**AC servo motor, 50 W, with half a jaw coupling**

**Who needs it**
- Builders of small robots and feeders, who drive one axis directly and must know its position at power-up.
- We build motors in quantity on our own lines: 50,000 of this size a year.
- Middle price: cost counts, but not ahead of smooth running and accuracy.

**Performance**
- 0.16 N m rated, 0.48 N m peak; 3000 rpm rated, 4500 rpm at most.
- Our 200 V class three-phase amplifier gives 0.83 A continuous and 2.5 A peak.
- Absolute position, 131,072 counts a turn, sent serially. Turns are still counted with the supply off. The amplifier provides 5 V and a 3.6 V battery.
- The shaft bears 88 N across its tip and 59 N along it, for 20,000 h at 3000 rpm.

**Fit**
- Flange 40 mm square, with a 30 h7 pilot for a bore 3 mm deep.
- Two M4 cap screws on a 46 mm circle, on one diagonal, tightened from the motor's side.
- Plain shaft, 8 h6, its tip 25 mm from the mounting face.
- The driven shaft already carries a 20 mm hub with two jaws, made for 6.4 mm spider arms. We supply the other half and the spider.

**Size and mass**
- At most 90 mm behind the mounting face.
- At most 40 mm from the shaft's axis on the cable side, leads not counted, and 24 mm on the other sides.
- Under 0.5 kg with the coupling half.

**Environment**
- Air up to 40 °C.
- IP55, except where the shaft passes and at the plugs.
- All exposed metal of the housing earthed.

**Connection**
- Power and encoder leads at least 0.3 m long, ending in the plugs of our cable sets: four-way for power, nine-way for the encoder.

---

**What the shaft and the screw heads dictate**

Rated output is 0.16 N m × 314 rad/s = 50 W, so the drive can be direct. The 88 N at the shaft's tip is the harder load. I put bearing centres 3.2 and 38.7 mm behind the mounting face, a span of 35.5 mm with 28.2 mm of overhang. The front bearing then carries 88 × 63.7 / 35.5 = 158 N and the rear one 70 N.

An 8 × 19 × 6 bearing, rated at about 2.2 kN, would last some 15,000 h at 158 N, which is too short. A 608, at about 3.3 kN, gives (3300/158)³ million turns, or 50,000 h. Behind I use a 627, which also takes the 59 N thrust and a 20 N preload, together an equivalent load of about 175 N; it lasts about 37,000 h.

The mounting screws decide the section. An M4 cap head is 7 mm across and sits 23 mm from the axis, so two corners of the body must stay within 19.5 mm. I hollow them along the whole length to 19.3 mm. That leaves each head only 0.2 mm, but a key reaches it straight from behind.

**Fitting the torque into that section**

An aluminium frame round the stator is the usual layout. With a 2.5 mm wall, the core at the hollowed corners would end 16.8 mm from the axis. My slots reach 16.4 mm, so 0.4 mm of steel would be left, where half a tooth's flux needs 1.4 mm. Instead I mould bakelite round the wound core and let it be the outer wall, 1.3 to 1.5 mm thick over the steel. The core is then 37 mm across its flats, and the steel behind the slots is about 1.5 mm at its thinnest.

I choose twelve slots and eight poles, with one coil on each tooth. A distributed winding has end turns that cross, and I would allow 10 mm for them at each end instead of 4 mm. That brings the body to about 94.5 mm, over the limit.

The stack is 35 stamped sheets of M400-50A, 17.5 mm long, laser-welded. The rotor is 23 mm across and the air gap 0.4 mm. A hinged chain of teeth could be wound fuller, but it puts joints in a thin yoke, so I punch the ring closed and wind by nozzle. The 1.3 mm slot mouth, lined on both sides, leaves a lane of 1.05 mm for a 0.8 mm nozzle. Each coil has 72 turns of 0.224 mm wire, which fill 64 % of the room left to them.

With 33 sheets I would expect 0.158 to 0.168 N m at 0.83 A and 0.466 to 0.482 N m at 2.5 A, and the lower ends would miss the ratings slightly. With 35, and a magnet 19 mm long instead of 18 mm, the lowest peak is 0.466 × 35 / 33 = 0.494 N m. The two sheets cost 1 mm of length, under 10 g and 1 mm of the tie screws' thread in the flange, which leaves 3 mm; the torque must still be tested. Voltage is no problem: at about 0.214 N m/A, 4500 rpm makes 0.214 × 471 / √3 = 58 V.

Moulded PPS insulators cap the stack, and polyester liners and aramid wedges close the slots. Headed brass pins carry the coil ends to a ring-shaped FR4 board, which joins four coils in series for each phase and makes the star point.

Because the wall insulates, earthing needs its own path. Two steel tubes are welded into the full corners of the stack and faced flush with the resin. The M3 tie screws clamp flange and bracket on their bare ends. A bent steel pin, also welded in, takes the earth lead.

**Keeping the rotor true**

The stator's two spigot seats are cut in one chucking, so the bearings line up. Flange and bracket are die-cast in A380 and turned where they locate. Zinc would add about 13.5 cm³ × 3.9 g/cm³ = 53 g, more than half of the mass I have spare.

The C45 shaft is turned and ground. Its most stressed section is the undercut under the front bearing's rear edge, 7.6 mm across: 2300 N mm there gives 53 MPa. Even trebled for the sharp corners, that is 160 MPa, under the 250 MPa or so that C45 bears in endless rotating bending. A free-cutting steel core is pressed on, and carries a bought NdFeB ring, 2 mm thick. Steel grows with heat and the sintered ring hardly does, so I leave 0.1 mm of play on the diameter and bond with elastic silicone cured at 120 °C. A brass ring beside the magnet is there for balancing.

The rear bearing is fixed and the front one floats against a wave washer. The encoder's gap then depends on the pieces at the rear end, and not on the stator's length. A stamped steel retainer holds the rear outer ring, which stands 0.2 mm proud so that it is really squeezed.

**Reading the angle from one side**

A disc lit from behind needs a lamp and its wiring under the disc. I use a chip that lights a chromed glass disc and reads the reflection, so all the electronics sit on one board. The disc has 256 lines, each divided into 512 steps: 131,072 counts. A second track names the line. A small magnet on the hub is there for counting turns on battery; the turn sensors, their controller and the line driver aren't in the model yet and must still be placed on the board.

The gap is 1.7 mm and the chip bears 0.5 mm of error. The pieces add up to 0.4 mm at worst, so nothing is shimmed. A moulded PPS frame sets the board's height and keeps bearing grease from the disc. The disc hub is turned brass.

**Getting the wires out**

A screwed cable gland standing 25 mm off the body would reach 45 mm from the axis. Soldered leads in a potted PBT outlet reach 35.7 mm. The outlet slides down over the finished joints and is filled with epoxy, which locks into a dovetail in the stator and behind a step in the outlet. A moulded nitrile plug closes it.

The encoder cable leaves on the same side through a grommet, squeezed by a screwed cap. The cap's two M2 screws are polyamide, in tapped holes: steel ones would sit in plastic with no path to earth. Cover and cap are moulded in PBT. A die-cut gasket, squeezed from 1 to 0.8 mm, seals the cover, and O-rings seal its screws. Liquid gasket seals the stator's end faces.

**The coupling half**

The hub is turned and milled from 6061-T6, with two M3 set screws a quarter turn apart. Peak torque asks 480 / 4 = 120 N at the shaft's surface. The spider is moulded in polyurethane and gripped by 0.14 mm; its arms see about 2 MPa at peak torque.

**Assembly and service**

The stator is wound, moulded, machined and potted first. The rotor, with both bearings and the bracket on it, is lowered between centres into the stator, which stands on the flange. The tie screws follow, then frame, disc and board. On the bench the board learns the disc's run-out and the magnets' angle, and only then is the cover closed. Cover, board and disc can be replaced later, at the price of a new label across the cover's seam and another run on the bench for a new board or disc; the winding cannot, being buried in resin.

**Check against the brief**

- Torque: to be tested. I expect at least 0.167 N m at 0.83 A and 0.494 N m at 2.5 A in the air gap. Iron loss and bearing friction come off that and must be worked out: the rated torque has only 0.007 N m to spare.
- Speed: met on voltage, 58 V at 4500 rpm.
- Smooth running: to be tested. The magnet's poles are skewed by 15°, one whole cogging step.
- Position: 131,072 counts by layout; accuracy to be tested. Battery counting and serial output: open until their parts are placed on the board, and then to be tested.
- Shaft loads and life: met by calculation, 37,000 h at the weaker bearing against 20,000 h.
- Flange, pilot, screws and shaft: met. The pilot is 2.5 mm high; the screws' heads pass the body with only 0.2 mm to spare at the tightest place.
- Coupling: fits the 6.4 mm arms; the set screws' grip is to be tested.
- Length: met, 82.5 of 90 mm.
- Sides: met, 35.7 of 40 mm on the cable side and at most 21.5 of 24 mm elsewhere.
- Mass: met, 418 of 500 g.
- Leads: met, over 0.4 m where 0.3 m is asked, with both plugs.
- IP55: to be tested.
- Earth: flange, bracket and cover screws have a path, whose continuity is to be tested; the bracket's paint must be kept off where the tubes bear. The cable cap's two small screws are polyamide and need none; whether they keep the grommet squeezed when warm has to be tested.
- Air of 40 °C: open, and to be tested. I expect 80 to 95 °C at the encoder board at rated torque, which leaves its parts little margin and can take the JST GH connector past its 85 °C; a type for 105 °C must replace it.
- Price and 50,000 a year: not costed; piece costs and cycle times must be worked out before release.

design.py (build123d, millimetres) builds the pieces and their assembly, and ends with product, the parts list, where each made piece names the folder of its shop programs. Its other words: bodies: what moves as one, the first standing still; joins: how the copies of a body hold; joints: a tree, each at 0 in the pose drawn; flexible: thin and springy; cables: drawn only; order: each copy with the way it comes from, and how far; show: about six seconds of the product at work; stands: false if it is held, hung or bolted down; mounted: what a wall, door or bench holds; in_place: wound, tied or threaded where it sits; yearly: how many are made in a year; spec: the ratings, loads, sizes and flows of such a product; drives: what moves each axis; tools: tool points with their payload. Part 1 of 2:

FILE: design.py
"""50 W AC servo motor, 40 mm flange, 17-bit absolute encoder, with one hub of a jaw coupling.

Pieces are drawn with z along the shaft (toward the rear), x toward the cable outlets and y up.
Stations (*_AT) are measured along the shaft from the mounting face, but CABLE_AT from the encoder cover's rim.
"""
import functools
import math

from build123d import *


LOW = (Align.CENTER, Align.CENTER, Align.MIN)
HIGH = (Align.CENTER, Align.CENTER, Align.MAX)
DRAFT = 0.6  # degrees, on mouldings
ROOT_R = 0.5  # inside corners of mouldings
LEAD_IN = 0.3  # chamfer of bores, spigots and seats
SLIP = 0.02  # a turned spigot is this much under its seat
PRESS = 0.03  # a pressed shaft is this much over its hole
BOND = 0.06  # play of a bonded round seat

# Outside
SIDE = 40
CORNER_R = 2
FLANGE_T = 5
STATOR_L = 30.5
BRACKET_T = 6.5
COVER_L = 40.5
STATOR_AT = FLANGE_T
BRACKET_AT = STATOR_AT + STATOR_L
COVER_AT = BRACKET_AT + BRACKET_T
RELIEF_R = 11.5  # two corners are hollowed along the body for the mounting screws and their key
RELIEF_AXIS = 30.8
RELIEF_ANGLE = 135
EDGE_R = 0.8

# Front flange: IEC-style 40 frame, pilot 30 h7, two M4 screws on a 46 circle
PILOT_D = 30
PILOT_UNDER = 0.01
PILOT_H = 2.5
MOUNT_PCD = 46
MOUNT_HOLE = 4.5
CAST_DRAFT = 2.2
FRONT_WALL = 1.2
SHAFT_HOLE = 8.6
SEAT_D = 24.5  # the stator's seats for the spigots of flange and bracket
FRONT_SEAT_H = 1.4
SEAT_GAP = 0.1  # a spigot ends this far above the floor of its seat
FLANGE_GROOVE = (13.5, 17.3, 2)  # inner radius, outer radius, depth

# Bearings (bore, outside, width, outside of the inner ring)
# With 88 N across the shaft's tip and 59 N along it, at 3000 rpm, the 608 lasts 50,000 h and the 627 37,000 h
FRONT_BEARING = (8, 22, 7, 12.5)
REAR_BEARING = (7, 22, 7, 11.8)
WAVE = (15.8, 21.7, 0.2)  # bore, outside, strip
WAVE_FITTED = 1  # free height 1.8: it presses with 20 N
WAVE_AT = FRONT_WALL - PILOT_H
FRONT_BEARING_AT = WAVE_AT + WAVE_FITTED
CLAMP_AT = COVER_AT + 0.2  # the rear bearing stands proud of its seat, so that the retainer squeezes it
REAR_BEARING_AT = CLAMP_AT - REAR_BEARING[2]

# Stator: 12 slots, 8 poles
TEETH = 12
HALF_PITCH = 180 / TEETH
SHEETS = 35
SHEET_T = 0.5
STACK = SHEETS * SHEET_T
CORE_AT = 10.1
CORE_D = 37
RIM_D = 36.8  # of the insulators and the connection board
ROTOR_D = 23
AIR_GAP = 0.4
BORE_D = ROTOR_D + 2 * AIR_GAP
TOOTH_W = 2.8
SHOE_BACK = 12.6
SLOT_ROOT = 16.4
SLOT_MOUTH = 1.3
PUNCH_R = 0.25
RESIN_SKIN = (SIDE - CORE_D) / 2
FILM = 0.125
LINER = 0.15  # room that the slot liner takes
LINER_LAP = 1.7  # it stands out of each end of the stack, inside the insulator
FLAP_END = SHOE_BACK + 3  # its two flaps line the mouth during winding, and are then folded over the coils as far as this radius
LANE = SLOT_MOUTH - 2 * FILM  # stays free between two coils, for a nozzle of 0.8
WEDGE = (13.4, 3.3, 0.76)  # is then slid into that lane: inner radius, width, thickness
COIL_CORNER = (0.4, 0.25)  # is blunt under the flap: along the tooth, across it
CAP_T = LINER_LAP + 0.1
CAP_EAR = 1.1  # wall of the two ears that slide on the tie sleeves
CAP_LEAD = 0.25  # the insulator's slots are so much wider where the liners enter
INNER_RIM_H = CAP_T + 1.4
OUTER_RIM_H = CAP_T + 2
PIN_D = 0.8
PIN_L = 4.4
PIN_FLOOR = 1.9
PIN_GRIP = 0.008
PIN_KNURL = (0.3, 1.7)  # bites into the insulator
PIN_COLLAR = (1.3, 0.6)
PIN_PLACE = (17.1, 3)  # along the tooth, and to either side of it
WRAP_H = 0.7
RING_LIFT = OUTER_RIM_H + WRAP_H + PIN_COLLAR[1]
RING_AT = CORE_AT + STACK + RING_LIFT
RING_T = 0.8
RING_BORE = 26.8
TAB_W = 10.8
TAB_END = 29.7
TAB_PADS = 27.8
PIN_HOLE = 1
LEAD_HOLE = 1.3
EARTH_PIN = (1.5, 2.3)  # wire, radius of its bends
EARTH_PIN_PLACE = (16.5, 10.3)
EARTH_KNEE = 21.5  # from here it runs straight out, beside the tab
PARTING = RING_AT - STATOR_AT
REAR_SEAT_H = 2.8
TIE_XY = 14.8
TIE_L = 40
TIE_SLEEVE = 5  # outside
SLEEVE_ROOM = 1.3  # resin between a sleeve and the winding's parts
CORE_PLAY = 0.05  # of the sleeves in the sheets' holes
EARTH_HOLE = 1.7
CLEAR_M3 = 3.4
CLEAR_M25 = 2.9

# Power outlet
OUTLET_AT = 30.5
OUTLET_L = 9.8
OUTLET_W = 20
OUTLET_NECK = (25.2, 18, 7.8)  # reach from the axis, width, length
OUTLET_END = 35.7
PLINTH = (22, 19, 23.3)  # the stator's pad under the outlet: reach from the axis, width, station of its front edge
NECK_SHIFT = 0.8
NECK_ROOM = (16, 5.8)  # width, length
HEAD_ROOM = (17.4, 7.2, 0.1)  # width, length, shift
OUTLET_STEP = OUTLET_NECK[0] + 1.2  # between these two rooms: the potting bears on it
TONGUE = (26, 0.2)  # the stator's spigot in the neck: reach from the axis, room for glue all round
DOVETAIL = (6, 8, 2.5)  # in the spigot's end, for the potting: mouth, root, depth
LEAD_SEAL = (3, 0.3, 2)  # thickness, how much it is over the outlet's room all round, holes
SEAL_X = OUTLET_END - LEAD_SEAL[0]
LEADS_AT = OUTLET_AT + NECK_SHIFT
LEAD_D = 2.2
LEAD_PITCH = 4

# Rotor: the shaft's end is 8 h6 x 25
SHAFT_D = 8
SHAFT_OUT = 25
SHAFT_UNDER = 0.005
JOURNAL_OVER = 0.005
SHAFT_END = 56
SHAFT_CHAMFER = 0.5
COLLAR_D = 11.5
ROTOR_SEAT = 10
WAIST_D = 9.5  # the rear bearing's shoulder
UNDERCUT = (1, 0.2)
CENTRE_HOLE = (2, 1)  # mouth, depth of a 90 degree cone
END_THREAD = (8, 10)  # M3: tapped, drilled
ROTOR_AT = 7.7
ROTOR_RIM = (22.6, 1.8)
MAGNET_BORE = 19
MAGNET_L = 19
MAGNET_BOND = 0.1  # play for an elastic bond line: the core grows with heat, and the sintered ring does not
BALANCE_T = 3.5
ROTOR_L = ROTOR_RIM[1] + MAGNET_L + BALANCE_T

# Rear bracket
LIP_HOLE = 18.5
RETAINER_T = 2
RETAINER_D = 25
RETAINER_SCREWS = 13.6
RETAINER_EAR = 3.6
POCKETS = (15, 3.6, 4)  # radius, width, depth
POCKET_ARCS = (112, 48)  # start, sweep
PEG_HOLE = (2.05, 3)  # diameter, depth

# Encoder: one chip lights the disc and reads its reflection. It bears 0.5 of error in its gap and in its place,
# and the pieces between it and the disc add up to 0.4 at the worst, so nothing is shimmed or trimmed
DISC_AT = 58
DISC = (26, 1)
DISC_GAP = 1.7
TRACK_R = 10.7  # the chip's centre, between the two tracks
TRACKS = (1.2, 1.1)  # how far each lies from there, width
DISC_SEAT = 10
DISC_HUB_D = 10
DISC_FLANGE = (15, 1.5)
DISC_SEAT_H = 2.6
HUB_BORE = (14.3, 14.8)  # reamed, drilled
SUNK_HEAD = (6.72, 1.86)  # ISO 10642 M3
TURN_MAGNET = (14, 1.5)
SENSOR = (5, 5, 0.9)
BOARD_AT = DISC_AT + DISC[1] + DISC_GAP + SENSOR[2]
BOARD_D = 32
BOARD_T = 1.2
BOARD_EAR = 3
BOARD_HOLE = 2.7
FRAME_SCREWS = (16.7, 30)  # through board and frame into the bracket: radius, angle
FRAME_SCREW_L = 25
FRAME_BOSS = 5
PEG = (15.5, 1.4, 1.2)  # two pegs in the board: radius of their circle, diameter, height
PEG_EAR = 1.9
FOOT_PEG = (15.2, 2, 2)  # two pegs in the bracket, likewise
FRAME_D = 32.8
FRAME_WALL = 1.6
FRAME_FLOOR = 9  # underside, above the foot
FRAME_H = BOARD_AT - COVER_AT
FRAME_BEVEL = (0.5, 2)  # leads the cover on
FRAME_NOTCH = (9, 5)  # over each of the retainer's ears: width, height
SOCKET = (4.3, 12, 4.1)
SOCKET_X = 4

# Encoder cover
COVER_X = (-21.5, 20.5)  # crowned on the side away from the outlet
COVER_CROWN = 0.9
COVER_BEVEL = (3, 1.3)
COVER_ROOM = (37.2, 35.8, 2.1)  # inside, and the wall at the hollowed corners
COVER_END = 2
COVER_SCREW = (10, 15.8)  # passes the tie screw's head by 0.65
COVER_SCREW_L = 40
NOTCH = (7.4, 5)  # width, depth
SEAT_T = 2.5
WASHER = (3.2, 7, 0.5)  # ISO 7089 M3
SCREW_SEAL = (3, 1)  # O-ring on the screw's plain shank
SEAL_GROOVE = (4.6, 1.3)  # squeezes it by 20 %
GASKET = (1.15, 1, 0.8)  # width, free height, squeezed height
RIB_BEVEL = (2.6, 6)  # the ribs rise out of the wall by so much over this length
BOSS_W = 20
BOSS_END = 28.7
BOSS_RAMP = (22.6, 25.6)  # the ramp's foot and top, from the cover's rim
CAP_SEAM = (35, 22.7)  # where the seam leaves the outlet's end, and where it turns level
CABLE_D = 6
CABLE_AT = COVER_L - 6.8
GLAND = (16, 8.4, 1.5)  # the grommet's bore through the cover's wall: inner end, diameter, wall
GROMMET = (20.1, 27.3, 9.2)  # its block: from, to, width
GROMMET_ROOM = (6.3, 4.2)  # below and above the cable's axis
GROMMET_OVER = (0.3, 0.7)  # its nose is so much over the bore all round, and its block over its room
CAP_SCREWS = (23.6, 6.9)
CAP_SCREW_L = 8
CAP_SINK = 2
CLEAR_M2 = 2.4

# Label
LABEL = (39, 13.5, 0.1)
LABEL_AT = (29, 10)
RATING_PLATE_AT = (21.2, -10)  # on the opposite side, clear of the cover's seam

# Jaw coupling, size 20
HUB_D = 20
HUB_L = 10
HUB_AT = -14.5
HUB_ANGLE = 50
JAW_L = 7.8  # ends 1 short of the mating hub
JAW_BORE = 10.6
LOBE_W = 6.4
SET_SCREW_L = 4
SPIDER = (19.6, 7.4, 4.5)  # outside, thickness, hole
SPIDER_GRIP = 0.14
LOBE_BEVEL = (0.7, 1.6)  # leads the jaws in: across, along
PIP = (3.2, 0.7, 7)  # spacers on the spider's faces: diameter, height, radius of their circle

AXIS_H = SIDE / 2 + LABEL[2]


def polar(radius, angle):
    return radius * math.cos(math.radians(angle)), radius * math.sin(math.radians(angle))


def lean(length, angle=DRAFT):
    """What a drafted wall gives way over that length."""
    return length * math.tan(math.radians(angle))


def both(x, y):
    return [(x, y), (-x, -y)]


def half_section(*points):
    """A closed outline to revolve, from (radius, z) corners; a third size rounds that corner."""
    with BuildSketch(Plane.XZ) as outline:
        with BuildLine():
            Polyline(*[point[:2] for point in points], close=True)
        make_face()
        for *corner, radius in [point for point in points if len(point) == 3]:
            fillet(outline.vertices().sort_by_distance(tuple(corner))[0], radius)
    return outline.sketch


def sleeve(bore, outside, length, edge=LEAD_IN):
    """Half section of a ring with all four edges broken."""
    a, b = bore / 2, outside / 2
    return half_section((a + edge, 0), (b - edge, 0), (b, edge), (b, length - edge), (b - edge, length), (a + edge, length), (a, length - edge), (a, edge))


def body_section(inset=0.0, x=(-SIDE / 2, SIDE / 2), y=SIDE / 2, crown=0.0, relief=RELIEF_R, corner=CORNER_R):
    """The motor's section: a square with two corners rounded and two hollowed."""
    left, right, top = x[0] + inset, x[1] - inset, y - inset
    with BuildSketch() as section:
        with BuildLine():
            Polyline((left + crown, -top), (right, -top), (right, top), (left + crown, top))
            if crown:
                ThreePointArc((left + crown, top), (left, 0), (left + crown, -top))
            else:
                Line((left, top), (left, -top))
        make_face()
        with PolarLocations(RELIEF_AXIS, 2, RELIEF_ANGLE):
            Circle(relief + inset, mode=Mode.SUBTRACT)
        hollowed = [v.center() for v in section.vertices() if v.X * v.Y < 0]
        fillet([v for v in section.vertices() if v.X * v.Y > 0], corner)
        fillet([v for v in section.vertices() if any((v.center() - p).length < 0.01 for p in hollowed)], EDGE_R)
    return section.sketch


def at_height(z, sketch):
    return Plane.XY.offset(z) * sketch


# ---------------------------------------------------------------- housing

def make_front_flange():
    pilot, seat, spigot = (PILOT_D - PILOT_UNDER) / 2, FRONT_BEARING[1] / 2, (SEAT_D - SLIP) / 2
    top, c = FLANGE_T + FRONT_SEAT_H - SEAT_GAP, LEAD_IN
    with BuildPart() as flange:
        with BuildSketch(Plane.XY.offset(FLANGE_T)):
            RectangleRounded(SIDE, SIDE, CORNER_R)
        extrude(amount=FLANGE_T, dir=(0, 0, -1), taper=CAST_DRAFT)
        revolve(half_section((0, -PILOT_H), (pilot - c, -PILOT_H), (pilot, c - PILOT_H), (pilot, 0), (0, 0)), Axis.Z)
        revolve(half_section((0, FLANGE_T), (spigot, FLANGE_T), (spigot, top - c), (spigot - c, top), (0, top)), Axis.Z)
        revolve(flange_groove(), Axis.Z, mode=Mode.SUBTRACT)
        revolve(half_section((0, -PILOT_H), (SHAFT_HOLE / 2, -PILOT_H), (SHAFT_HOLE / 2, WAVE_AT), (seat, WAVE_AT), (seat, top - c), (seat + c, top), (0, top)), Axis.Z, mode=Mode.SUBTRACT)
        with PolarLocations(MOUNT_PCD / 2, 2, RELIEF_ANGLE):
            Hole(MOUNT_HOLE / 2)
        with Locations(*both(TIE_XY, TIE_XY)):
            Hole(3 / 2)  # M3
    return flange.part


def flange_groove(above=1):
    """The cored ring that keeps the flange's wall even."""
    inner, outer, depth = FLANGE_GROOVE
    side = lean(depth + above, 8)
    with BuildSketch(Plane.XZ) as groove:
        with BuildLine():
            Polyline((inner, FLANGE_T + above), (inner + side, FLANGE_T - depth), (outer - side, FLANGE_T - depth), (outer, FLANGE_T + above), close=True)
        make_face()
        fillet(groove.vertices().group_by(Axis.Y)[0], 1)
    return groove.sketch


def bracket_pockets():
    """Cored from the front, between the screws."""
    (radius, width, depth), (start, sweep) = POCKETS, POCKET_ARCS
    with BuildPart() as pockets:
        with BuildSketch(Plane.XY.offset(-1)):
            with PolarLocations(0, 2):
                SlotArc(Edge.make_circle(radius, start_angle=start, end_angle=start + sweep), width + 2 * lean(1, 5))
        extrude(amount=depth + 1, taper=5)
        fillet(pockets.edges().group_by(Axis.Z)[-1], 1)
    return pockets.part


def make_rear_bracket():
    spigot, nose, c = (SEAT_D - SLIP) / 2, SEAT_GAP - REAR_SEAT_H, LEAD_IN
    shoulder, seat, (peg, deep) = REAR_BEARING_AT - BRACKET_AT, REAR_BEARING[1] / 2, PEG_HOLE
    with BuildPart() as bracket:
        loft([body_section(lean(BRACKET_T, CAST_DRAFT)), at_height(BRACKET_T, body_section())], ruled=True)
        revolve(half_section((0, nose), (spigot - c, nose), (spigot, nose + c), (spigot, 0), (0, 0)), Axis.Z)
        add(bracket_pockets(), mode=Mode.SUBTRACT)
        revolve(half_section((0, nose), (LIP_HOLE / 2, nose), (LIP_HOLE / 2, shoulder), (seat, shoulder), (seat, BRACKET_T - c), (seat + c, BRACKET_T), (0, BRACKET_T)), Axis.Z, mode=Mode.SUBTRACT)
        with Locations(*both(TIE_XY, TIE_XY)):
            Hole(CLEAR_M3 / 2)
        with Locations(*both(*COVER_SCREW)):
            Hole(3 / 2)  # M3
        with Locations(*both(RETAINER_SCREWS, 0), *both(*polar(*FRAME_SCREWS))):
            Hole(2.5 / 2)  # M2.5
        with Locations(*[(x, y, BRACKET_T) for x, y in both(0, FOOT_PEG[0])]):
            CounterSinkHole(peg / 2, peg / 2 + c, deep, 90)
            with Locations((0, 0, -deep)):
                Cone(0, peg / 2, lean(peg / 2, 31), align=HIGH, mode=Mode.SUBTRACT)
    return bracket.part


def make_bearing_retainer():
    with BuildPart() as retainer:
        with BuildSketch() as plate:
            Circle(RETAINER_D / 2)
            SlotCenterToCenter(2 * RETAINER_SCREWS, 2 * RETAINER_EAR)
            fillet([v for v in plate.vertices() if abs(math.hypot(v.X, v.Y) - RETAINER_D / 2) < 0.01 and abs(v.Y) > 1], 2)
            Circle(LIP_HOLE / 2, mode=Mode.SUBTRACT)
            with Locations(*both(RETAINER_SCREWS, 0)):
                Circle(CLEAR_M25 / 2, mode=Mode.SUBTRACT)
        extrude(amount=RETAINER_T)
    return retainer.part


# ---------------------------------------------------------------- stator

def round_outline(at_sleeves=-SLEEVE_ROOM):
    """It keeps that far from the tie sleeves, or reaches that far round them."""
    with BuildSketch() as outline:
        Circle(RIM_D / 2)
        with PolarLocations(RELIEF_AXIS, 2, RELIEF_ANGLE):
            Circle(RELIEF_R + RESIN_SKIN, mode=Mode.SUBTRACT)
        with Locations(*both(TIE_XY, TIE_XY)):
            Circle(TIE_SLEEVE / 2 + abs(at_sleeves), mode=Mode.ADD if at_sleeves > 0 else Mode.SUBTRACT)
    return outline.sketch


def mouth_lip():
    """Where a liner leaves the back of the shoe, beside the mouth on +x."""
    return Vector((SHOE_BACK + LINER - FILM) / math.cos(math.radians(HALF_PITCH)) - lean(SLOT_MOUTH / 2, HALF_PITCH), SLOT_MOUTH / 2)


def filled_ring(outline):
    """The core inside that outline with its slots full: only their mouths are left to the resin, as far as the flaps and wedges."""
    half = [Vector(BORE_D / 2 - 1, SLOT_MOUTH / 2), mouth_lip(), Vector(WEDGE[0], WEDGE[2] / 2)]
    with BuildSketch() as ring:
        add(outline)
        Circle(BORE_D / 2, mode=Mode.SUBTRACT)
        with PolarLocations(0, TEETH):
            Polygon(*[(p.X, -p.Y) for p in half], *[(p.X, p.Y) for p in reversed(half)], align=None, mode=Mode.SUBTRACT)
    return ring.sketch


def core_outline():
    """37 across the flats; its two full corners take the tie sleeves and the earth pin."""
    return body_section(RESIN_SKIN, corner=CORNER_R + 0.5)


def slot_outline(wider=0.0):
    """The slot on +x, with its mouth run on into the bore."""
    shoe, root, flank, mouth = SHOE_BACK - wider / 2, SLOT_ROOT + wider, wider - TOOTH_W / 2, SLOT_MOUTH / 2
    half = [Vector(*p).rotate(Axis.Z, HALF_PITCH) for p in ((shoe, flank), (root, flank))]
    half = [Vector(BORE_D / 2 - 0.6, mouth), Vector(shoe / math.cos(math.radians(HALF_PITCH)) - lean(mouth, HALF_PITCH), mouth), *half]
    with BuildSketch() as slot:
        with BuildLine():
            FilletPolyline(*half, (root / math.cos(math.radians(HALF_PITCH)), 0), *[(p.X, -p.Y) for p in reversed(half)], radius=PUNCH_R, close=True)
        make_face()
    return slot.sketch


def make_lamination():
    with BuildPart() as lamination:
        with BuildSketch():
            add(core_outline())
            Circle(BORE_D / 2, mode=Mode.SUBTRACT)
            with PolarLocations(0, TEETH):
                add(slot_outline(), mode=Mode.SUBTRACT)
        extrude(amount=SHEET_T)
        with Locations(*both(TIE_XY, TIE_XY)):
            Hole((TIE_SLEEVE + CORE_PLAY) / 2)
        with Locations(EARTH_PIN_PLACE):
            Hole(EARTH_HOLE / 2)
    return lamination.part


def make_tie_sleeve():
    """Welded in the stack and faced with the resin. The tie screw clamps flange and bracket on its bare ends with 1.2 kN, which earths them."""
    with BuildPart() as tube:
        Cylinder(TIE_SLEEVE / 2, STATOR_L, align=LOW)
        Hole(CLEAR_M3 / 2)
    return tube.part


def earth_path():
    """Up through the stack, across to the outlet, and out beside the connection board's tab."""
    y = lead_places()[0]
    return [Vector(*EARTH_PIN_PLACE, 0), Vector(*EARTH_PIN_PLACE, RING_AT - CORE_AT), Vector(EARTH_KNEE, y, RING_AT - CORE_AT), Vector(TAB_END, y, RING_AT - CORE_AT)]


@functools.cache
def earth_wire():
    """The earth pin without its hole; its end is hammered flat where it leaves the resin."""
    (d, bend), (*corners, end) = EARTH_PIN, earth_path()
    flat = Plane((TONGUE[0], end.Y, end.Z), x_dir=(0, 1, 0), z_dir=(1, 0, 0))
    neck = flat.offset(-1.2 * d)
    with BuildPart() as wire:
        with BuildLine() as path:
            FilletPolyline(*corners, neck.origin, radius=bend)
        with BuildSketch():
            with Locations(EARTH_PIN_PLACE):
                Circle(d / 2)
        sweep(path=path.wire())
        with BuildSketch(neck):
            RectangleRounded(d + 0.04, d + 0.04, d / 2)
        with BuildSketch(flat) as eye:
            RectangleRounded(1.96 * d, 0.4 * d, 0.05)
        loft(ruled=True)
        extrude(eye.sketch, TAB_END - TONGUE[0])
    return wire.part


def make_earth_pin():
    """Welded to both end sheets. The earth lead is hooked through its eye and soldered."""
    with BuildPart() as pin:
        add(earth_wire())
        with Locations((TAB_PADS, lead_places()[0], RING_AT - CORE_AT)):
            Cylinder(LEAD_HOLE / 2, EARTH_PIN[0], mode=Mode.SUBTRACT)
    return pin.part


def pin_places():
    return [tooth * Location((PIN_PLACE[0], side * PIN_PLACE[1])) for tooth in tooth_places() for side in (-1, 1)]


def tooth_places():
    return [Rot(0, 0, HALF_PITCH * (2 * k + 1)) for k in range(TEETH)]


@functools.cache
def insulator_rims():
    """They stand on the cap, keep the end turns between them, and reach over the liners' ends so that these can't slide."""
    with BuildPart() as rims:
        with BuildSketch(Plane.XY.offset(CAP_T)):
            add(round_outline())
            RegularPolygon(SLOT_ROOT - LINER, TEETH, major_radius=False, mode=Mode.SUBTRACT)
        extrude(amount=OUTER_RIM_H - CAP_T)
        with BuildSketch(Plane.XY.offset(CAP_T)):
            RegularPolygon(SHOE_BACK + LINER, TEETH, major_radius=False)
            Circle(BORE_D / 2, mode=Mode.SUBTRACT)
            with PolarLocations(SHOE_BACK, TEETH):
                Rectangle(3, SLOT_MOUTH, mode=Mode.SUBTRACT)
        extrude(amount=INNER_RIM_H - CAP_T)
    return rims.part


def liner_corners():
    """The slot liner's outside, from the tip of one flap round the slot to the tip of the other."""
    play, slant = LINER - FILM, math.cos(math.radians(HALF_PITCH))
    shoe, root, flank, flap = SHOE_BACK + play, SLOT_ROOT - play, -TOOTH_W / 2 - play, LANE / 2 - FILM - play / 2
    half = [Vector(FLAP_END, flap), Vector(WEDGE[0], flap), mouth_lip(), *[Vector(along, flank).rotate(Axis.Z, HALF_PITCH) for along in (shoe, root)]]
    return [*half, Vector(root / slant, 0), *[Vector(p.X, -p.Y) for p in reversed(half)]]


def make_slot_liner():
    with BuildPart() as liner:
        with BuildSketch():
            with BuildLine():
                FilletPolyline(*liner_corners(), radius=2 * FILM)
                offset(amount=FILM, side=Side.RIGHT)
            make_face()
        extrude(amount=STACK + 2 * LINER_LAP)
    return liner.part


def make_slot_wedge():
    """Holds both flaps down and parts the two phases in a slot."""
    with BuildPart() as wedge:
        with Locations((WEDGE[0], 0)):
            Box(*WEDGE[1:], STACK + 2 * LINER_LAP, align=(Align.MIN, Align.CENTER, Align.MIN))
    return wedge.part


def make_insulator():
    """Its cap carries on the stack's outline, so that the liners lap it on all sides and 1.8 of film lie between wire and steel."""
    slot = loft([slot_outline(CAP_LEAD), at_height(CAP_T, slot_outline())], ruled=True, mode=Mode.PRIVATE)
    with BuildPart() as insulator:
        extrude(round_outline(CAP_EAR), CAP_T)
        Hole(BORE_D / 2)
        with PolarLocations(0, TEETH):
            add(slot, mode=Mode.SUBTRACT)
        with Locations(*both(TIE_XY, TIE_XY)):
            Cone(TIE_SLEEVE / 2 + LEAD_IN, (TIE_SLEEVE + CORE_PLAY) / 2, CAP_T, align=LOW, mode=Mode.SUBTRACT)
        add(insulator_rims())
        with Locations(*[Pos(0, 0, PIN_FLOOR) * place for place in pin_places()]):
            Cylinder((PIN_D - PIN_GRIP) / 2, OUTER_RIM_H, align=LOW, mode=Mode.SUBTRACT)
    return insulator.part


@functools.cache
def make_coil():
    # 72 turns of 0.224 wire, 0.266 over the enamel: 4.0 of each side's 6.2 mm2 (64 %; 46 % copper). Drawn as one body
    window = (TOOTH_W + 2 * LINER, STACK + 2 * CAP_T)
    with BuildPart() as coil:
        for along, blunt in ((SHOE_BACK + LINER, COIL_CORNER[1]), (SHOE_BACK + LINER + COIL_CORNER[0], 0), (SLOT_ROOT - LINER, 0)):
            build = lean(along, HALF_PITCH) - (LANE / 2) / math.cos(math.radians(HALF_PITCH)) - window[0] / 2 - blunt
            with BuildSketch(Plane.YZ.offset(along)):
                RectangleRounded(window[0] + 2 * build, window[1] + 2 * build, build)
        loft(ruled=True)
        Box(CORE_D, *window, mode=Mode.SUBTRACT)
        for side in (-1, 1):  # start and finish, each wrapped round its pin
            root, pin = Vector(SLOT_ROOT - 0.8, side * 1.2), Vector(PIN_PLACE[0], side * PIN_PLACE[1])
            with BuildSketch(Plane.XY.offset(STACK / 2 + OUTER_RIM_H)):
                SlotCenterPoint((root + pin) / 2, pin, 0.5)
                with Locations(pin):
                    Circle(PIN_COLLAR[0] / 2)
                    Circle(PIN_D / 2, mode=Mode.SUBTRACT)
            extrude(amount=WRAP_H)
    return coil.part


@functools.cache
def make_terminal_pin():
    with BuildPart() as pin:
        Cylinder(PIN_D / 2, PIN_L, align=LOW)
        with Locations((0, 0, RING_LIFT - PIN_FLOOR)):
            Cylinder(PIN_COLLAR[0] / 2, PIN_COLLAR[1], align=HIGH)
    return pin.part


def lead_places():
    """Across the outlet, from the top: earth, U, V, W."""
    return [LEAD_PITCH * (1.5 - k) for k in range(4)]


def connection_outline():
    with BuildSketch() as outline:
        add(round_outline())
        with Locations((TAB_END, lead_places()[2])):
            RectangleRounded(TAB_END - RING_BORE / 2, TAB_W, 1, align=(Align.MAX, Align.CENTER))
        fillet([v for v in outline.vertices() if RIM_D / 2 - 2 < v.X < RIM_D / 2 and 1 < abs(v.Y) < TAB_W], 1)
        Circle(RING_BORE / 2, mode=Mode.SUBTRACT)
    return outline.sketch


def make_connection_board():
    with BuildPart() as board:
        extrude(connection_outline(), RING_T)
        with Locations(*pin_places()):
            Hole(PIN_HOLE / 2)
        with Locations(*[(TAB_PADS, y) for y in lead_places()[1:]]):
            Hole(LEAD_HOLE / 2)
    return board.part


@functools.cache
def wound_core():
    """The insert of the stator body, in the body's coordinates."""
    front, rear = CORE_AT - STATOR_AT, CORE_AT + STACK - STATOR_AT
    with BuildPart() as insert:
        with BuildSketch(Plane.XY.offset(front)):
            add(filled_ring(core_outline()))
        extrude(amount=STACK)
        with BuildSketch(Plane.XY.offset(front - CAP_T)):
            add(filled_ring(round_outline(CAP_EAR)))
        extrude(amount=STACK + 2 * CAP_T)
        add([Pos(0, 0, rear) * insulator_rims(), mirror(Pos(0, 0, -front) * insulator_rims(), Plane.XY, mode=Mode.PRIVATE)])
        add([Pos(0, 0, front + STACK / 2) * tooth * make_coil() for tooth in tooth_places()])
        add([Pos(0, 0, rear + PIN_FLOOR) * place * make_terminal_pin() for place in pin_places()])
        extrude(at_height(PARTING, connection_outline()), RING_T)
        add(Pos(0, 0, front) * earth_wire())
        with Locations(*both(TIE_XY, TIE_XY)):
            Cylinder(TIE_SLEEVE / 2, STATOR_L, align=LOW)
    return insert.part


def stator_bore(stock=0.0):
    """Two mandrels that meet in the middle of the stack; the resin stands just back from the teeth."""
    middle, r = CORE_AT + STACK / 2 - STATOR_AT, BORE_D / 2 + 0.02
    return [revolve(half_section((0, middle), (r, middle), (r + lean(abs(end - middle)), end), (0, end)), Axis.Z, mode=Mode.PRIVATE) for end in (-stock, STATOR_L + stock)]


def dovetail():
    """The notch in the spigot's end, from its front face to the connection board's tab."""
    (mouth, root, depth), y = DOVETAIL, lead_places()[2]
    top, front = TONGUE[0] + 0.5, LEADS_AT - NECK_ROOM[1] / 2 + TONGUE[1]
    with BuildPart() as notch:
        with BuildSketch(Plane.XY.offset(PARTING)):
            with Locations((top, y)):
                Trapezoid(root, depth + 0.5, math.degrees(math.atan2(2 * depth, root - mouth)), rotation=-90, align=(Align.CENTER, Align.MAX))
        extrude(amount=RING_AT - front, dir=(0, 0, -1), taper=-1)
    return notch.part


@functools.cache
def outlet_base():
    """The plinth, and on it the spigot, against whose back the tab and the earth pin lie."""
    (reach, width, front), (tip, glue) = PLINTH, TONGUE
    with BuildPart() as base:
        for plinth_end in (front, OUTLET_AT + OUTLET_L / 2):
            with BuildSketch(Plane.XY.offset(PARTING)):
                with Locations((reach, 0)):
                    RectangleRounded(2 * (reach - SIDE / 2), width, ROOT_R, align=(Align.MAX, Align.CENTER))
            extrude(amount=plinth_end - RING_AT, taper=DRAFT)
        with BuildSketch(Plane.XY.offset(PARTING)):
            with Locations((tip, 0)):
                RectangleRounded(tip - SIDE / 2, NECK_ROOM[0] - 2 * glue, 0.2, align=(Align.MAX, Align.CENTER))
        extrude(amount=LEADS_AT - NECK_ROOM[1] / 2 + glue - RING_AT, taper=1)
        add(dovetail(), mode=Mode.SUBTRACT)
    return base.part


def stator_skin(stock=0.0):
    """The resin's outside and bore as moulded, with that much stock on each end face."""
    with BuildPart() as skin:
        loft([at_height(z, body_section(lean(abs(z - PARTING)))) for z in (-stock, PARTING, STATOR_L + stock)], ruled=True)
        add(outlet_base())
        add(stator_bore(stock), mode=Mode.SUBTRACT)
    return skin.part


def make_stator_body():
    seat, c = SEAT_D / 2, LEAD_IN
    with BuildPart() as body:
        add(stator_skin())
        revolve(half_section((0, 0), (seat + c, 0), (seat, c), (seat, FRONT_SEAT_H), (0, FRONT_SEAT_H)), Axis.Z, mode=Mode.SUBTRACT)
        revolve(half_section((0, STATOR_L - REAR_SEAT_H), (seat, STATOR_L - REAR_SEAT_H), (seat, STATOR_L - c), (seat + c, STATOR_L), (0, STATOR_L)), Axis.Z, mode=Mode.SUBTRACT)
        add(wound_core(), mode=Mode.SUBTRACT)
    return body.part


def neck_room():
    with BuildPart() as room:
        with BuildSketch():
            with Locations((0, NECK_SHIFT)):
                RectangleRounded(*NECK_ROOM, 0.4)
        extrude(amount=OUTLET_STEP - PLINTH[0], taper=DRAFT)
    return room.part


def head_room(end=OUTLET_END):
    with BuildPart() as room:
        with BuildSketch(Plane.XY.offset(OUTLET_STEP - PLINTH[0])):
            with Locations((0, HEAD_ROOM[2])):
                RectangleRounded(*HEAD_ROOM[:2], 0.4)
        extrude(amount=end - OUTLET_STEP, taper=-DRAFT)
    return room.part


def make_power_outlet():
    """A shell that is slid down over the soldered leads and filled through its open end. z runs out from the plinth, y along the shaft."""
    neck, end = OUTLET_NECK[0] - PLINTH[0], OUTLET_END - PLINTH[0]
    with BuildPart() as outlet:
        with BuildSketch(Plane.XY.offset(neck)):
            RectangleRounded(OUTLET_W, OUTLET_L, 0.6)
        extrude(amount=end - neck, taper=DRAFT)
        fillet(outlet.edges().group_by(Axis.Z)[-1], 0.4)
        with BuildSketch(Plane.XY.offset(neck)):
            with Locations((0, NECK_SHIFT)):
                RectangleRounded(*OUTLET_NECK[1:], 0.6)
        extrude(amount=neck, dir=(0, 0, -1), taper=DRAFT)
        add([neck_room(), head_room()], mode=Mode.SUBTRACT)
    return outlet.part


def make_potting():
    """Buries the tab, the four joints and the leads' ends. It locks into the spigot's dovetail and behind the outlet's step, and so holds both the leads and the outlet.
    In the stator body's coordinates."""
    place = Pos(PLINTH[0], 0, OUTLET_AT - STATOR_AT) * SIDEWAYS
    with BuildPart() as potting:
        add([place * neck_room(), place * head_room(SEAL_X)])
        with Locations((TONGUE[0], 0, PARTING)):
            Box(TONGUE[0], SIDE, STATOR_L, align=(Align.MAX, Align.CENTER, Align.MAX), mode=Mode.SUBTRACT)
        add(dovetail())
        extrude(at_height(PARTING, connection_outline()), RING_T, mode=Mode.SUBTRACT)
        add(Pos(0, 0, CORE_AT - STATOR_AT) * earth_wire(), mode=Mode.SUBTRACT)
        with Locations(*[Location((TAB_PADS - LEAD_HOLE / 2, y, LEADS_AT - STATOR_AT), (0, 90, 0)) for y in lead_places()]):
            Cylinder(LEAD_D / 2 + 0.02, OUTLET_END, align=LOW, mode=Mode.SUBTRACT)
    return potting.part


def make_lead_seal():
    """Shuts the outlet's end on top of the potting, spaces the four leads and eases their bend."""
    thick, over, hole = LEAD_SEAL
    grow = over + lean(SEAL_X - OUTLET_STEP)
    with BuildPart() as seal:
        with BuildSketch():
            RectangleRounded(HEAD_ROOM[0] + 2 * grow, HEAD_ROOM[1] + 2 * grow, 0.7)
        extrude(amount=thick)
        chamfer(seal.edges().group_by(Axis.Z)[0], 0.5)
        with Locations(*[(y, NECK_SHIFT - HEAD_ROOM[2]) for y in lead_places()]):
            Hole(hole / 2)
    return seal.part


# ---------------------------------------------------------------- rotor

def shaft_profile():
    """(radius, station) from the tip to the rear end."""
    out, front, rear = (SHAFT_D - SHAFT_UNDER) / 2, (FRONT_BEARING[0] + JOURNAL_OVER) / 2, (REAR_BEARING[0] + JOURNAL_OVER) / 2
    tail, seat, collar, waist = REAR_BEARING[0] / 2 - SHAFT_UNDER, (ROTOR_SEAT + PRESS) / 2, COLLAR_D / 2, WAIST_D / 2
    shoulder, rotor_end, (wide, deep), c = FRONT_BEARING_AT + FRONT_BEARING[2], ROTOR_AT + ROTOR_L, UNDERCUT, SHAFT_CHAMFER
    return [(out - c, -SHAFT_OUT), (out, c - SHAFT_OUT), (out, FRONT_BEARING_AT - 1), (front, FRONT_BEARING_AT - 0.5),
            (front, shoulder - wide), (front - deep, shoulder - wide), (front - deep, shoulder), (collar, shoulder),
            (collar, ROTOR_AT), (seat - deep, ROTOR_AT), (seat - deep, ROTOR_AT + wide), (seat, ROTOR_AT + wide),
            (seat, rotor_end), (waist, rotor_end + 1.5), (waist, REAR_BEARING_AT), (rear - deep, REAR_BEARING_AT),
            (rear - deep, REAR_BEARING_AT + wide), (rear, REAR_BEARING_AT + wide), (rear, CLAMP_AT), (tail, CLAMP_AT + 0.5),
            (tail, SHAFT_END - c), (tail - c, SHAFT_END)]


def make_shaft():
    mouth, cone = CENTRE_HOLE
    tapped, drilled = END_THREAD
    with BuildPart() as shaft:
        revolve(half_section((0, cone - SHAFT_OUT), (mouth / 2, -SHAFT_OUT), *shaft_profile(), (1.75, SHAFT_END), (1.5, SHAFT_END - 0.25), (1.5, SHAFT_END - tapped),
                             (1.25, SHAFT_END - tapped), (1.25, SHAFT_END - drilled), (0, SHAFT_END - drilled - lean(1.25, 31))), Axis.Z)
    return shaft.part


def make_rotor_core():
    bore, seat, rim, c = ROTOR_SEAT / 2, (MAGNET_BORE - MAGNET_BOND) / 2, ROTOR_RIM[0] / 2, LEAD_IN
    with BuildPart() as core:
        revolve(half_section((bore + c, 0), (rim - c, 0), (rim, c), (rim, ROTOR_RIM[1]), (seat, ROTOR_RIM[1]), (seat, ROTOR_L - c), (seat - c, ROTOR_L),
                             (bore + c, ROTOR_L), (bore, ROTOR_L - c), (bore, c)), Axis.Z)
    return core.part


def make_ring_magnet():
    with BuildPart() as magnet:
        revolve(sleeve(MAGNET_BORE, ROTOR_D, MAGNET_L, 0.4), Axis.Z)
    return magnet.part


def make_balance_ring():
    with BuildPart() as ring:
        revolve(sleeve(MAGNET_BORE, ROTOR_RIM[0], BALANCE_T), Axis.Z)
    return ring.part


def make_inner_ring(bore, outside, width, shoulder):
    with BuildPart() as ring:
        revolve(sleeve(bore, shoulder, width, 0.15), Axis.Z)
        with Locations((0, 0, width / 2)):
            Torus((bore + outside) / 4, 0.28 * (outside - bore) / 2 + 0.02, mode=Mode.SUBTRACT)  # raceway
    return ring.part


def make_outer_ring(bore, outside, width, shoulder):
    """With both shields, and one ring for the balls and their cage"""
    gap, land, out = shoulder / 2 + 0.2, outside / 2 - 1.3, outside / 2
    with BuildPart() as ring:
        revolve(half_section((gap, 0.3), (land, 0.3), (land, 0), (out - 0.15, 0), (out, 0.15), (out, width - 0.15), (out - 0.15, width), (land, width), (land, width - 0.3), (gap, width - 0.3)), Axis.Z)
        with Locations((0, 0, width / 2)):
            Torus((bore + outside) / 4, 0.28 * (outside - bore) / 2)  # the balls' path
    return ring.part


def make_wave_washer():
    bore, outside, strip = WAVE
    rise = WAVE_FITTED - strip

    def wave(diameter):
        return Edge.make_spline([Vector(*polar(diameter / 2, a), rise * (1 - math.cos(math.radians(3 * a))) / 2) for a in range(0, 360, 10)], periodic=True)

    with BuildPart() as washer:
        add(Solid.extrude(Face.make_surface_from_curves(wave(bore), wave(outside)), (0, 0, strip)))
    return washer.part


# ---------------------------------------------------------------- encoder

def make_disc_hub():
    """The screw in the shaft's end draws it against the rear bearing's inner ring. It may stand at any angle: the zero is stored on the board."""
    bore, tube, flange, seat, hole, c = REAR_BEARING[0] / 2, DISC_HUB_D / 2, DISC_FLANGE[0] / 2, (DISC_SEAT - BOND) / 2, CLEAR_M3 / 2, LEAD_IN
    face, (reamed, drilled), rough, head = DISC_AT - CLAMP_AT, HUB_BORE, bore - 0.1, SUNK_HEAD[0] / 2
    top = face + DISC_SEAT_H
    with BuildPart() as hub:
        revolve(half_section((bore + c, 0), (tube - c, 0), (tube, c), (tube, face - DISC_FLANGE[1]), (flange, face - DISC_FLANGE[1]), (flange, face), (seat, face),
                             (seat, top - c), (seat - c, top), (head, top), (hole, top - head + hole), (hole, drilled + lean(rough - hole, 31)), (rough, drilled),
                             (rough, reamed), (bore, reamed), (bore, c)), Axis.Z)
    return hub.part


def make_code_disc():
    """Outside a track of 256 lines, each of which the chip divides into 512 steps; inside a pseudo-random track of 256 cells, any 8 of which name the line."""
    (apart, width), cells = TRACKS, [0, 0, 0, 0, 0, 0, 1]
    while len(cells) < 64:
        cells.append(cells[-6] ^ cells[-5])
    with BuildPart() as disc:
        revolve(sleeve(DISC_SEAT, *DISC, 0.3), Axis.Z)
        with BuildSketch(Plane.XY.offset(DISC[1])):  # both are drawn four times as coarse
            with PolarLocations(TRACK_R + apart, len(cells)):
                Rectangle(width, 0.6)
            with Locations(*[place for place, cell in zip(PolarLocations(TRACK_R - apart, len(cells)).local_locations, cells) if cell]):
                Rectangle(width, 0.6)
        extrude(amount=-0.05, mode=Mode.SUBTRACT)
    return disc.part


def make_turn_magnet():
    with BuildPart() as magnet:
        revolve(sleeve(DISC_SEAT, *TURN_MAGNET, 0.2), Axis.Z)
    return magnet.part


def make_encoder_frame():
    """Stands on two pegs in the bracket, carries the board on two more, and keeps grease from the disc with its floor and lip. Nothing of it comes within 1.1 of the disc's rim."""
    foot, wall, top, (bevel, run) = FRAME_D / 2, FRAME_WALL, FRAME_FLOOR + FRAME_WALL, FRAME_BEVEL
    waist, upper, lip, boss, hole = foot + lean(top), FRAME_H - top, DISC_HUB_D / 2 + 0.4, FRAME_BOSS / 2, CLEAR_M25 / 2
    with BuildPart() as frame:
        revolve(half_section((foot - wall, 0), (foot, 0), (waist, top), (waist - lean(upper - run), FRAME_H - run), (waist - lean(upper) - bevel, FRAME_H), (waist - wall, FRAME_H),
                             (waist - wall - lean(upper), top, ROOT_R), (lip + 1.2, top, ROOT_R), (lip + 1.2, top + 1.5), (lip, top + 1.5), (lip, FRAME_FLOOR),
                             (foot - wall - lean(FRAME_FLOOR), FRAME_FLOOR, ROOT_R)), Axis.Z)
        with BuildSketch():
            Rectangle(SIDE, FRAME_NOTCH[0])
        extrude(amount=FRAME_NOTCH[1], taper=2, mode=Mode.SUBTRACT)
        with Locations(*[(x, y, top) for x, y in both(*polar(*FRAME_SCREWS))]):
            Cone(boss, boss + lean(top), top, align=HIGH)
            Cone(boss + lean(top), boss + lean(top - upper), upper, align=LOW)
            Cone(hole + lean(top), hole, top, align=HIGH, mode=Mode.SUBTRACT)
            Cone(hole, hole + lean(upper), upper, align=LOW, mode=Mode.SUBTRACT)
        with Locations(*[(x, y, top) for x, y in both(PEG[0], 0)]):
            Cone(0.9, 0.9 - lean(upper), upper, align=LOW)
            with Locations((0, 0, upper)):
                Cone(PEG[1] / 2, PEG[1] / 2 - 0.1, PEG[2], align=LOW)
        with Locations(*both(0, FOOT_PEG[0])):
            Cone(1.15, 1.15 + lean(top), top, align=LOW)
            Cone(FOOT_PEG[1] / 2 - 0.1, FOOT_PEG[1] / 2, FOOT_PEG[2], align=HIGH)
    return frame.part


def board_outline():
    with BuildSketch() as outline:
        Circle(BOARD_D / 2)
        SlotCenterToCenter(2 * FRAME_SCREWS[0], 2 * BOARD_EAR, rotation=FRAME_SCREWS[1])
        SlotCenterToCenter(2 * PEG[0], 2 * PEG_EAR)
        fillet([v for v in outline.vertices() if abs(math.hypot(v.X, v.Y) - BOARD_D / 2) < 0.01 and abs(v.Y) > 1], 0.6)
    return outline.sketch


def make_encoder_board():
    with BuildPart() as board:
        extrude(board_outline(), BOARD_T)
        with Locations(*both(*polar(*FRAME_SCREWS))):
            Hole(BOARD_HOLE / 2)
        with Locations(*both(PEG[0], 0)):
            Hole(PEG[1] / 2 + 0.05)
    return board.part


def make_photodiode_array():
    with BuildPart() as sensor:
        Box(*SENSOR, align=LOW)
        chamfer(sensor.edges().filter_by(Axis.Z), 0.2)
    return sensor.part


def make_board_socket():
    """JST GH, 7 ways, top entry."""
    with BuildPart() as socket:
        Box(*SOCKET, align=LOW)
        with Locations((0, 0, 1)):
            Box(SOCKET[0] - 1.3, SOCKET[1] - 2, SOCKET[2], align=LOW, mode=Mode.SUBTRACT)
            with Locations((SOCKET[0] / 2, 0)):
                Box(2, 3, SOCKET[2], align=LOW, mode=Mode.SUBTRACT)
    return socket.part


def make_board_plug():
    with BuildPart() as plug:
        Box(SOCKET[0] - 1.3, SOCKET[1] - 2 + PRESS, 5.7, align=LOW)
        with Locations((SOCKET[0] / 2 - 0.5, 0)):  # key
            Box(1, 2.9, 5, align=LOW)
    return plug.part


# ---------------------------------------------------------------- cover

def cover_section(inset=0.0):
    return body_section(inset, COVER_X, crown=COVER_CROWN, corner=CORNER_R + 0.5)


def room_section(inset=0.0):
    width, height, wall = COVER_ROOM
    return body_section(inset, (-width / 2, width / 2), height / 2, relief=RELIEF_R + wall, corner=1.5 - min(inset, 0))


def screw_notch(grow=0.0):
    """Round about each cover screw, and open to the nearest side."""
    with BuildSketch() as notch:
        with Locations(*both(COVER_SCREW[0], COVER_SCREW[1] + 4)):
            SlotCenterToCenter(8, NOTCH[0] + 2 * grow, rotation=90)
    return notch.sketch


@functools.cache
def cover_room():
    """The inside of the cover: less the gland, the screw seats and the ribs that guide the screws and centre it on the encoder frame."""
    top, seat = COVER_L - COVER_END, COVER_L - NOTCH[1] - SEAT_T
    with BuildPart() as room:
        loft([room_section(), at_height(top - 2, room_section(lean(top - 2))), at_height(top, room_section(lean(top) + 0.8))], ruled=True)
        extrude(room_section(-GASKET[0] - 0.15), GASKET[2])
        extrude(at_height(seat, screw_notch(1.7)), COVER_L - seat, taper=-DRAFT, mode=Mode.SUBTRACT)
        add(gland_boss(), mode=Mode.SUBTRACT)
        for across, start in ((-2.35, GASKET[2]), (2.35, 4)):
            with Locations(*[(x, y, start) for x, y in both(COVER_SCREW[0] + across, COVER_SCREW[1] + 1.5)]):
                rib = 2 * lean(seat + 1 - start)
                Wedge(0.9, seat + 1 - start, 4, -rib / 2, -rib / 2, 0.9 + rib / 2, 4 + rib / 2, rotation=(90, 0, 0), align=(Align.CENTER, Align.MIN, Align.CENTER), mode=Mode.SUBTRACT)
        loft([at_height(GASKET[2], room_section(0.1)), at_height(GASKET[2] + RIB_BEVEL[1], room_section(0.1 + RIB_BEVEL[0]))], ruled=True)
    return room.part


def gland_boss():
    """Hangs from the end wall and lengthens the grommet's bore."""
    start, radius = GLAND[0], GLAND[1] / 2 + GLAND[2]
    side = radius + lean(COVER_L - CABLE_AT)
    with BuildPart() as boss:
        with BuildSketch(Plane.YZ.offset(start - 1)):
            with BuildLine():
                ThreePointArc((-radius, CABLE_AT), (0, CABLE_AT - radius), (radius, CABLE_AT))
                Polyline((radius, CABLE_AT), (side, COVER_L), (-side, COVER_L), (-radius, CABLE_AT))
            make_face()
        extrude(amount=COVER_X[1] - start)
        split(bisect_by=Plane((start, 0, CABLE_AT), z_dir=(1, 0, lean(1))))
    return boss.part


def outlet_taper():
    """The outlet's two sides and its end, with their draft."""
    with BuildPart() as block:
        with BuildSketch(Plane.XY.offset(BOSS_RAMP[0])):
            with Locations((BOSS_END, 0)):
                RectangleRounded(15, BOSS_W + 0.2, 0.8, align=(Align.MAX, Align.CENTER))
        extrude(amount=COVER_L - BOSS_RAMP[0], taper=DRAFT)
    return block.part


def outlet_boss():
    level = COVER_L - COVER_BEVEL[0]
    with BuildPart() as boss:
        extrude(half_section((COVER_X[1] - 1, BOSS_RAMP[0]), (COVER_X[1] - 0.4, BOSS_RAMP[0]), (BOSS_END, BOSS_RAMP[1]), (BOSS_END, CAP_SEAM[0]), (CAP_SEAM[1], level), (COVER_X[1] - 1, level)), BOSS_W, both=True)
        add(outlet_taper(), mode=Mode.INTERSECT)
    return boss.part


def cover_skin():
    level = COVER_L - COVER_BEVEL[0]
    with BuildPart() as skin:
        loft([cover_section(), at_height(level, cover_section(lean(level))), at_height(COVER_L, cover_section(lean(level) + COVER_BEVEL[1]))], ruled=True)
        fillet(skin.edges().group_by(Axis.Z)[-1], 0.6)
        add(outlet_boss())
    return skin.part


def cable_way():
    """A trough in the outlet for the grommet's block, and a closed bore through the wall for its nose; the board plug passes it endwise."""
    (start, _, width), (below, above), radius = GROMMET, GROMMET_ROOM, GLAND[1] / 2
    inner = GLAND[0] - 1
    with BuildPart() as way:
        with BuildSketch(Plane.YZ.offset(start)):
            with Locations((0, CABLE_AT - below)):
                RectangleRounded(width, below + above + 1, ROOT_R, align=(Align.CENTER, Align.MIN))
        extrude(amount=BOSS_END + 4 - start, taper=-DRAFT)
        bore = half_section((0, inner), (radius - lean(start - inner), inner), (radius, start - LEAD_IN), (radius + LEAD_IN, start), (0, start))
        add(Location((0, 0, CABLE_AT), (0, 90, 0)) * revolve(bore, Axis.Z, mode=Mode.PRIVATE))
    return way.part


def make_encoder_cover():
    with BuildPart() as cover:
        add(cover_skin())
        add(cover_room(), mode=Mode.SUBTRACT)
        extrude(at_height(COVER_L - NOTCH[1], screw_notch()), NOTCH[1], taper=-1, mode=Mode.SUBTRACT)
        with Locations(*[(x, y, COVER_L - NOTCH[1]) for x, y in both(*COVER_SCREW)]):
            CounterBoreHole(WASHER[0] / 2, SEAL_GROOVE[0] / 2, SEAL_GROOVE[1], SEAT_T)
        add(cable_way(), mode=Mode.SUBTRACT)
        with Locations(*[(CAP_SCREWS[0], side * CAP_SCREWS[1], COVER_L - CAP_SINK) for side in (-1, 1)]):
            Cylinder(2 / 2, CAP_SCREW_L + 1.5, align=HIGH, mode=Mode.SUBTRACT)  # M2
    return cover.part

def make_cable_cap():
    """Shuts the outlet from the rear, squeezes the grommet on the cable and keeps it in with a lip; in the cover's coordinates."""
    level, wall = COVER_L - COVER_BEVEL[0], COVER_X[1] - lean(COVER_L - COVER_BEVEL[0])
    with BuildPart() as cap:
        extrude(half_section((BOSS_END, CAP_SEAM[0]), (BOSS_END, COVER_L), (wall - COVER_BEVEL[1], COVER_L), (wall, level), (CAP_SEAM[1], level)), BOSS_W, both=True)
        add(outlet_taper(), mode=Mode.INTERSECT)
        with Locations(Location((0, 0, CABLE_AT), (0, 90, 0))):
            Cylinder(CABLE_D / 2 + 0.1, SIDE, align=LOW, mode=Mode.SUBTRACT)
        with Locations((GROMMET[1], 0, CABLE_AT + GROMMET_ROOM[1])):
            Box(GROMMET[1] - GLAND[0], GROMMET[2], 10, align=(Align.MAX, Align.CENTER, Align.MAX), mode=Mode.SUBTRACT)
        with Locations(*[(CAP_SCREWS[0], side * CAP_SCREWS[1], COVER_L) for side in (-1, 1)]):
            CounterBoreHole(CLEAR_M2 / 2, 2.2, CAP_SINK)
    return cap.part


def make_grommet():
    """z runs out along the cable. The nose seals, squeezed by 20 %; the block grips the cable under the cap."""
    (start, end, width), (below, above) = GROMMET, GROMMET_ROOM
    with BuildPart() as grommet:
        Cylinder(GLAND[1] / 2 + GROMMET_OVER[0], start - GLAND[0], align=HIGH)
        chamfer(grommet.edges().sort_by(Axis.Z)[0], 0.6)
        with BuildSketch():
            with Locations((0, -below)):
                RectangleRounded(width, below + above + GROMMET_OVER[1], ROOT_R, align=(Align.CENTER, Align.MIN))
        extrude(amount=end - start)
        Hole(CABLE_D / 2)
    return grommet.part


def make_cover_gasket():
    """Self-adhesive on one face: it is stuck in the cover's rebate, and comes off and goes on with the cover."""
    with BuildPart() as gasket:
        with BuildSketch():
            add(room_section(-GASKET[0] - 0.05))
            add(room_section(-0.05), mode=Mode.SUBTRACT)
        extrude(amount=GASKET[1])
    return gasket.part


def make_label():
    with BuildPart() as label:
        with BuildSketch():
            RectangleRounded(*LABEL[:2], 0.8)
        extrude(amount=LABEL[2])
    return label.part


# ---------------------------------------------------------------- coupling

def make_coupling_hub():
    bore, out, c = SHAFT_D / 2, HUB_D / 2, LEAD_IN
    end = HUB_L + JAW_L
    with BuildPart() as hub:
        revolve(half_section((bore + c, 0), (out - c, 0), (out, c), (out, end - c), (out - c, end), (JAW_BORE / 2 + c, end), (JAW_BORE / 2, end - c), (JAW_BORE / 2, HUB_L), (bore, HUB_L), (bore, c)), Axis.Z)
        with BuildSketch(Plane.XY.offset(HUB_L)):  # all goes but two jaws, on the x axis
            Rectangle(2 * HUB_D, 2 * HUB_D)
            with PolarLocations(LOBE_W / math.sqrt(2) + HUB_D / math.sqrt(2), 2):
                Rectangle(HUB_D, HUB_D, rotation=45, mode=Mode.SUBTRACT)
        extrude(amount=JAW_L, mode=Mode.SUBTRACT)
        for angle in (0, -90):
            with Locations(Rot(0, 0, angle) * Location((0, 0, HUB_L / 2), (0, 90, 0))):
                Cylinder(3 / 2, HUB_D, align=LOW, mode=Mode.SUBTRACT)  # M3
    return hub.part


def spider_star(inset=0.0, bevel=0.0):
    with BuildSketch() as star:
        for angle in (0, 90):
            Rectangle(HUB_D, LOBE_W + SPIDER_GRIP - 2 * (inset + bevel), rotation=angle)
        Circle(SPIDER[0] / 2 - inset, mode=Mode.INTERSECT)
        fillet([v for v in star.vertices() if math.hypot(v.X, v.Y) > LOBE_W and abs(v.Y) > 1], 0.6)
        fillet([v for v in star.vertices() if math.hypot(v.X, v.Y) < LOBE_W], 1.3)
    return star.sketch


def make_spider():
    (thick, hole), (bevel, run) = SPIDER[1:], LOBE_BEVEL
    flank = thick / 2 - run
    with BuildPart() as spider:
        loft([spider_star(), at_height(flank, spider_star(lean(flank, 1))), at_height(thick / 2, spider_star(lean(thick / 2, 1), bevel))], ruled=True)
        Cone(hole / 2, hole / 2 + lean(thick / 2, 1), thick / 2, align=LOW, mode=Mode.SUBTRACT)
        with Locations((0, 0, thick / 2)):
            with PolarLocations(PIP[2], 4):
                Cone(PIP[0] / 2, PIP[0] / 2 - 0.3, PIP[1], align=LOW)
        mirror(about=Plane.XY)
    return spider.part


# ---------------------------------------------------------------- other bought parts

def screw_shank(d, length):
    tip, run = 0.38 * d, 0.12 * d
    return half_section((0, 0), (d / 2, 0), (d / 2, run - length), (tip, -length), (0, -length))


def make_pan_screw(d, length):
    head, high = {2: (4, 1.6), 2.5: (5, 2.1), 3: (5.6, 2.4)}[d]
    with BuildPart() as screw:
        Cylinder(head / 2, high, align=LOW)
        fillet(screw.edges().sort_by(Axis.Z)[-1], 0.55 * high)
        revolve(screw_shank(d, length), Axis.Z)
        with BuildSketch(Plane.XY.offset(high)):
            Rectangle(d, 0.22 * d)
            Rectangle(0.22 * d, d)
        extrude(amount=-0.55 * high, mode=Mode.SUBTRACT)
    return screw.part


def make_cap_screw(d, length):
    head, key = {2.5: (4.5, 2), 3: (5.5, 2.5)}[d]
    with BuildPart() as screw:
        Cylinder(head / 2, d, align=LOW)
        chamfer(screw.edges().sort_by(Axis.Z)[-1], 0.08 * d)
        revolve(screw_shank(d, length), Axis.Z)
        with BuildSketch(Plane.XY.offset(d)):
            RegularPolygon(key / 2, 6, major_radius=False)
        extrude(amount=-0.55 * d, mode=Mode.SUBTRACT)
    return screw.part


def make_set_screw():
    with BuildPart() as screw:
        revolve(screw_shank(3, SET_SCREW_L), Axis.Z)
        with BuildSketch():
            RegularPolygon(1.5 / 2, 6, major_radius=False)
        extrude(amount=-1.56, mode=Mode.SUBTRACT)
    return screw.part


def make_hub_screw():
    head, high = SUNK_HEAD
    with BuildPart() as screw:
        revolve(screw_shank(3, 10), Axis.Z)
        Cone(3 / 2, head / 2, high, align=HIGH)
        with BuildSketch():
            RegularPolygon(2 / 2, 6, major_radius=False)
        extrude(amount=-1.3, mode=Mode.SUBTRACT)
    return screw.part


def make_washer(bore, outside, thick):
    with BuildPart() as washer:
        Cylinder(outside / 2, thick, align=LOW)
        Hole(bore / 2)
    return washer.part


def make_screw_seal():
    bore, cord = SCREW_SEAL
    with BuildPart() as ring:
        Torus((bore + cord) / 2, cord / 2)
    return ring.part


def make_plug(rows, pitch, length):
    """A square crimp housing with keyed towers and a latch; the leads enter at z = 0."""
    side = pitch * rows + 1.2
    with BuildPart() as plug:
        Box(side, side, length, align=LOW)
        fillet(plug.edges().filter_by(Axis.Z), 0.6)
        with BuildSketch(Plane.XY.offset(length)) as towers:
            with GridLocations(pitch, pitch, rows, rows):
                Rectangle(3.6, 3.6)
            chamfer(towers.vertices().group_by(Axis.Y)[0], 0.8)
            with GridLocations(pitch, pitch, rows, rows):
                Circle(1, mode=Mode.SUBTRACT)
        extrude(amount=8)
        with Locations((0, side / 2, length - 2)):
            Box(3.4, 3, 1.6)
        with Locations((0, side / 2 + 2, length)):
            Box(3.4, 1.2, 14)
    return plug.part


# ---------------------------------------------------------------- places

MOTOR = Plane(origin=(0, 0, AXIS_H), x_dir=(0, 1, 0), z_dir=(1, 0, 0)).location
FLIP = Location((0, 0, 0), (1, 1, 0), 180)
SIDEWAYS = Plane(origin=(0, 0, 0), x_dir=(0, 1, 0), z_dir=(1, 0, 0)).location


def at(station, x=0.0, y=0.0, turn=0.0):
    return MOTOR * Pos(x, y, station) * Rot(0, 0, turn)


def spot(x, y, station):
    """A point of the motor in the product's frame."""
    return [station, x, AXIS_H + y]


def on_floor(x, y, height, heading):
    way = Vector(*polar(1, heading))
    return Plane(origin=(x, y, height), x_dir=Vector(0, 0, 1).cross(way), z_dir=way).location


HUB = at(HUB_AT, turn=HUB_ANGLE) * Rot(180, 0, 0)
POWER_PLUG = (20, -103, 4.8, -95)
ENCODER_PLUG = (35, -98, 6.81, -83)

if __name__ == "__main__":
    lamination, liner, insulator, label = make_lamination(), make_slot_liner(), make_insulator(), make_label()
    tie_sleeve, wedge = make_tie_sleeve(), make_slot_wedge()
    tie_screw, frame_screw, set_screw = make_cap_screw(3, TIE_L), make_cap_screw(2.5, FRAME_SCREW_L), make_set_screw()
    retainer_screw, cover_screw = make_pan_screw(2.5, 8), make_pan_screw(3, COVER_SCREW_L)
    cap_screw, cover_washer, screw_seal = make_pan_screw(2, CAP_SCREW_L), make_washer(*WASHER), make_screw_seal()
    assembly = Compound(children=[
        at(0) * make_front_flange(),  # Front flange-1
        at(WAVE_AT) * make_wave_washer(),  # Wave washer-1
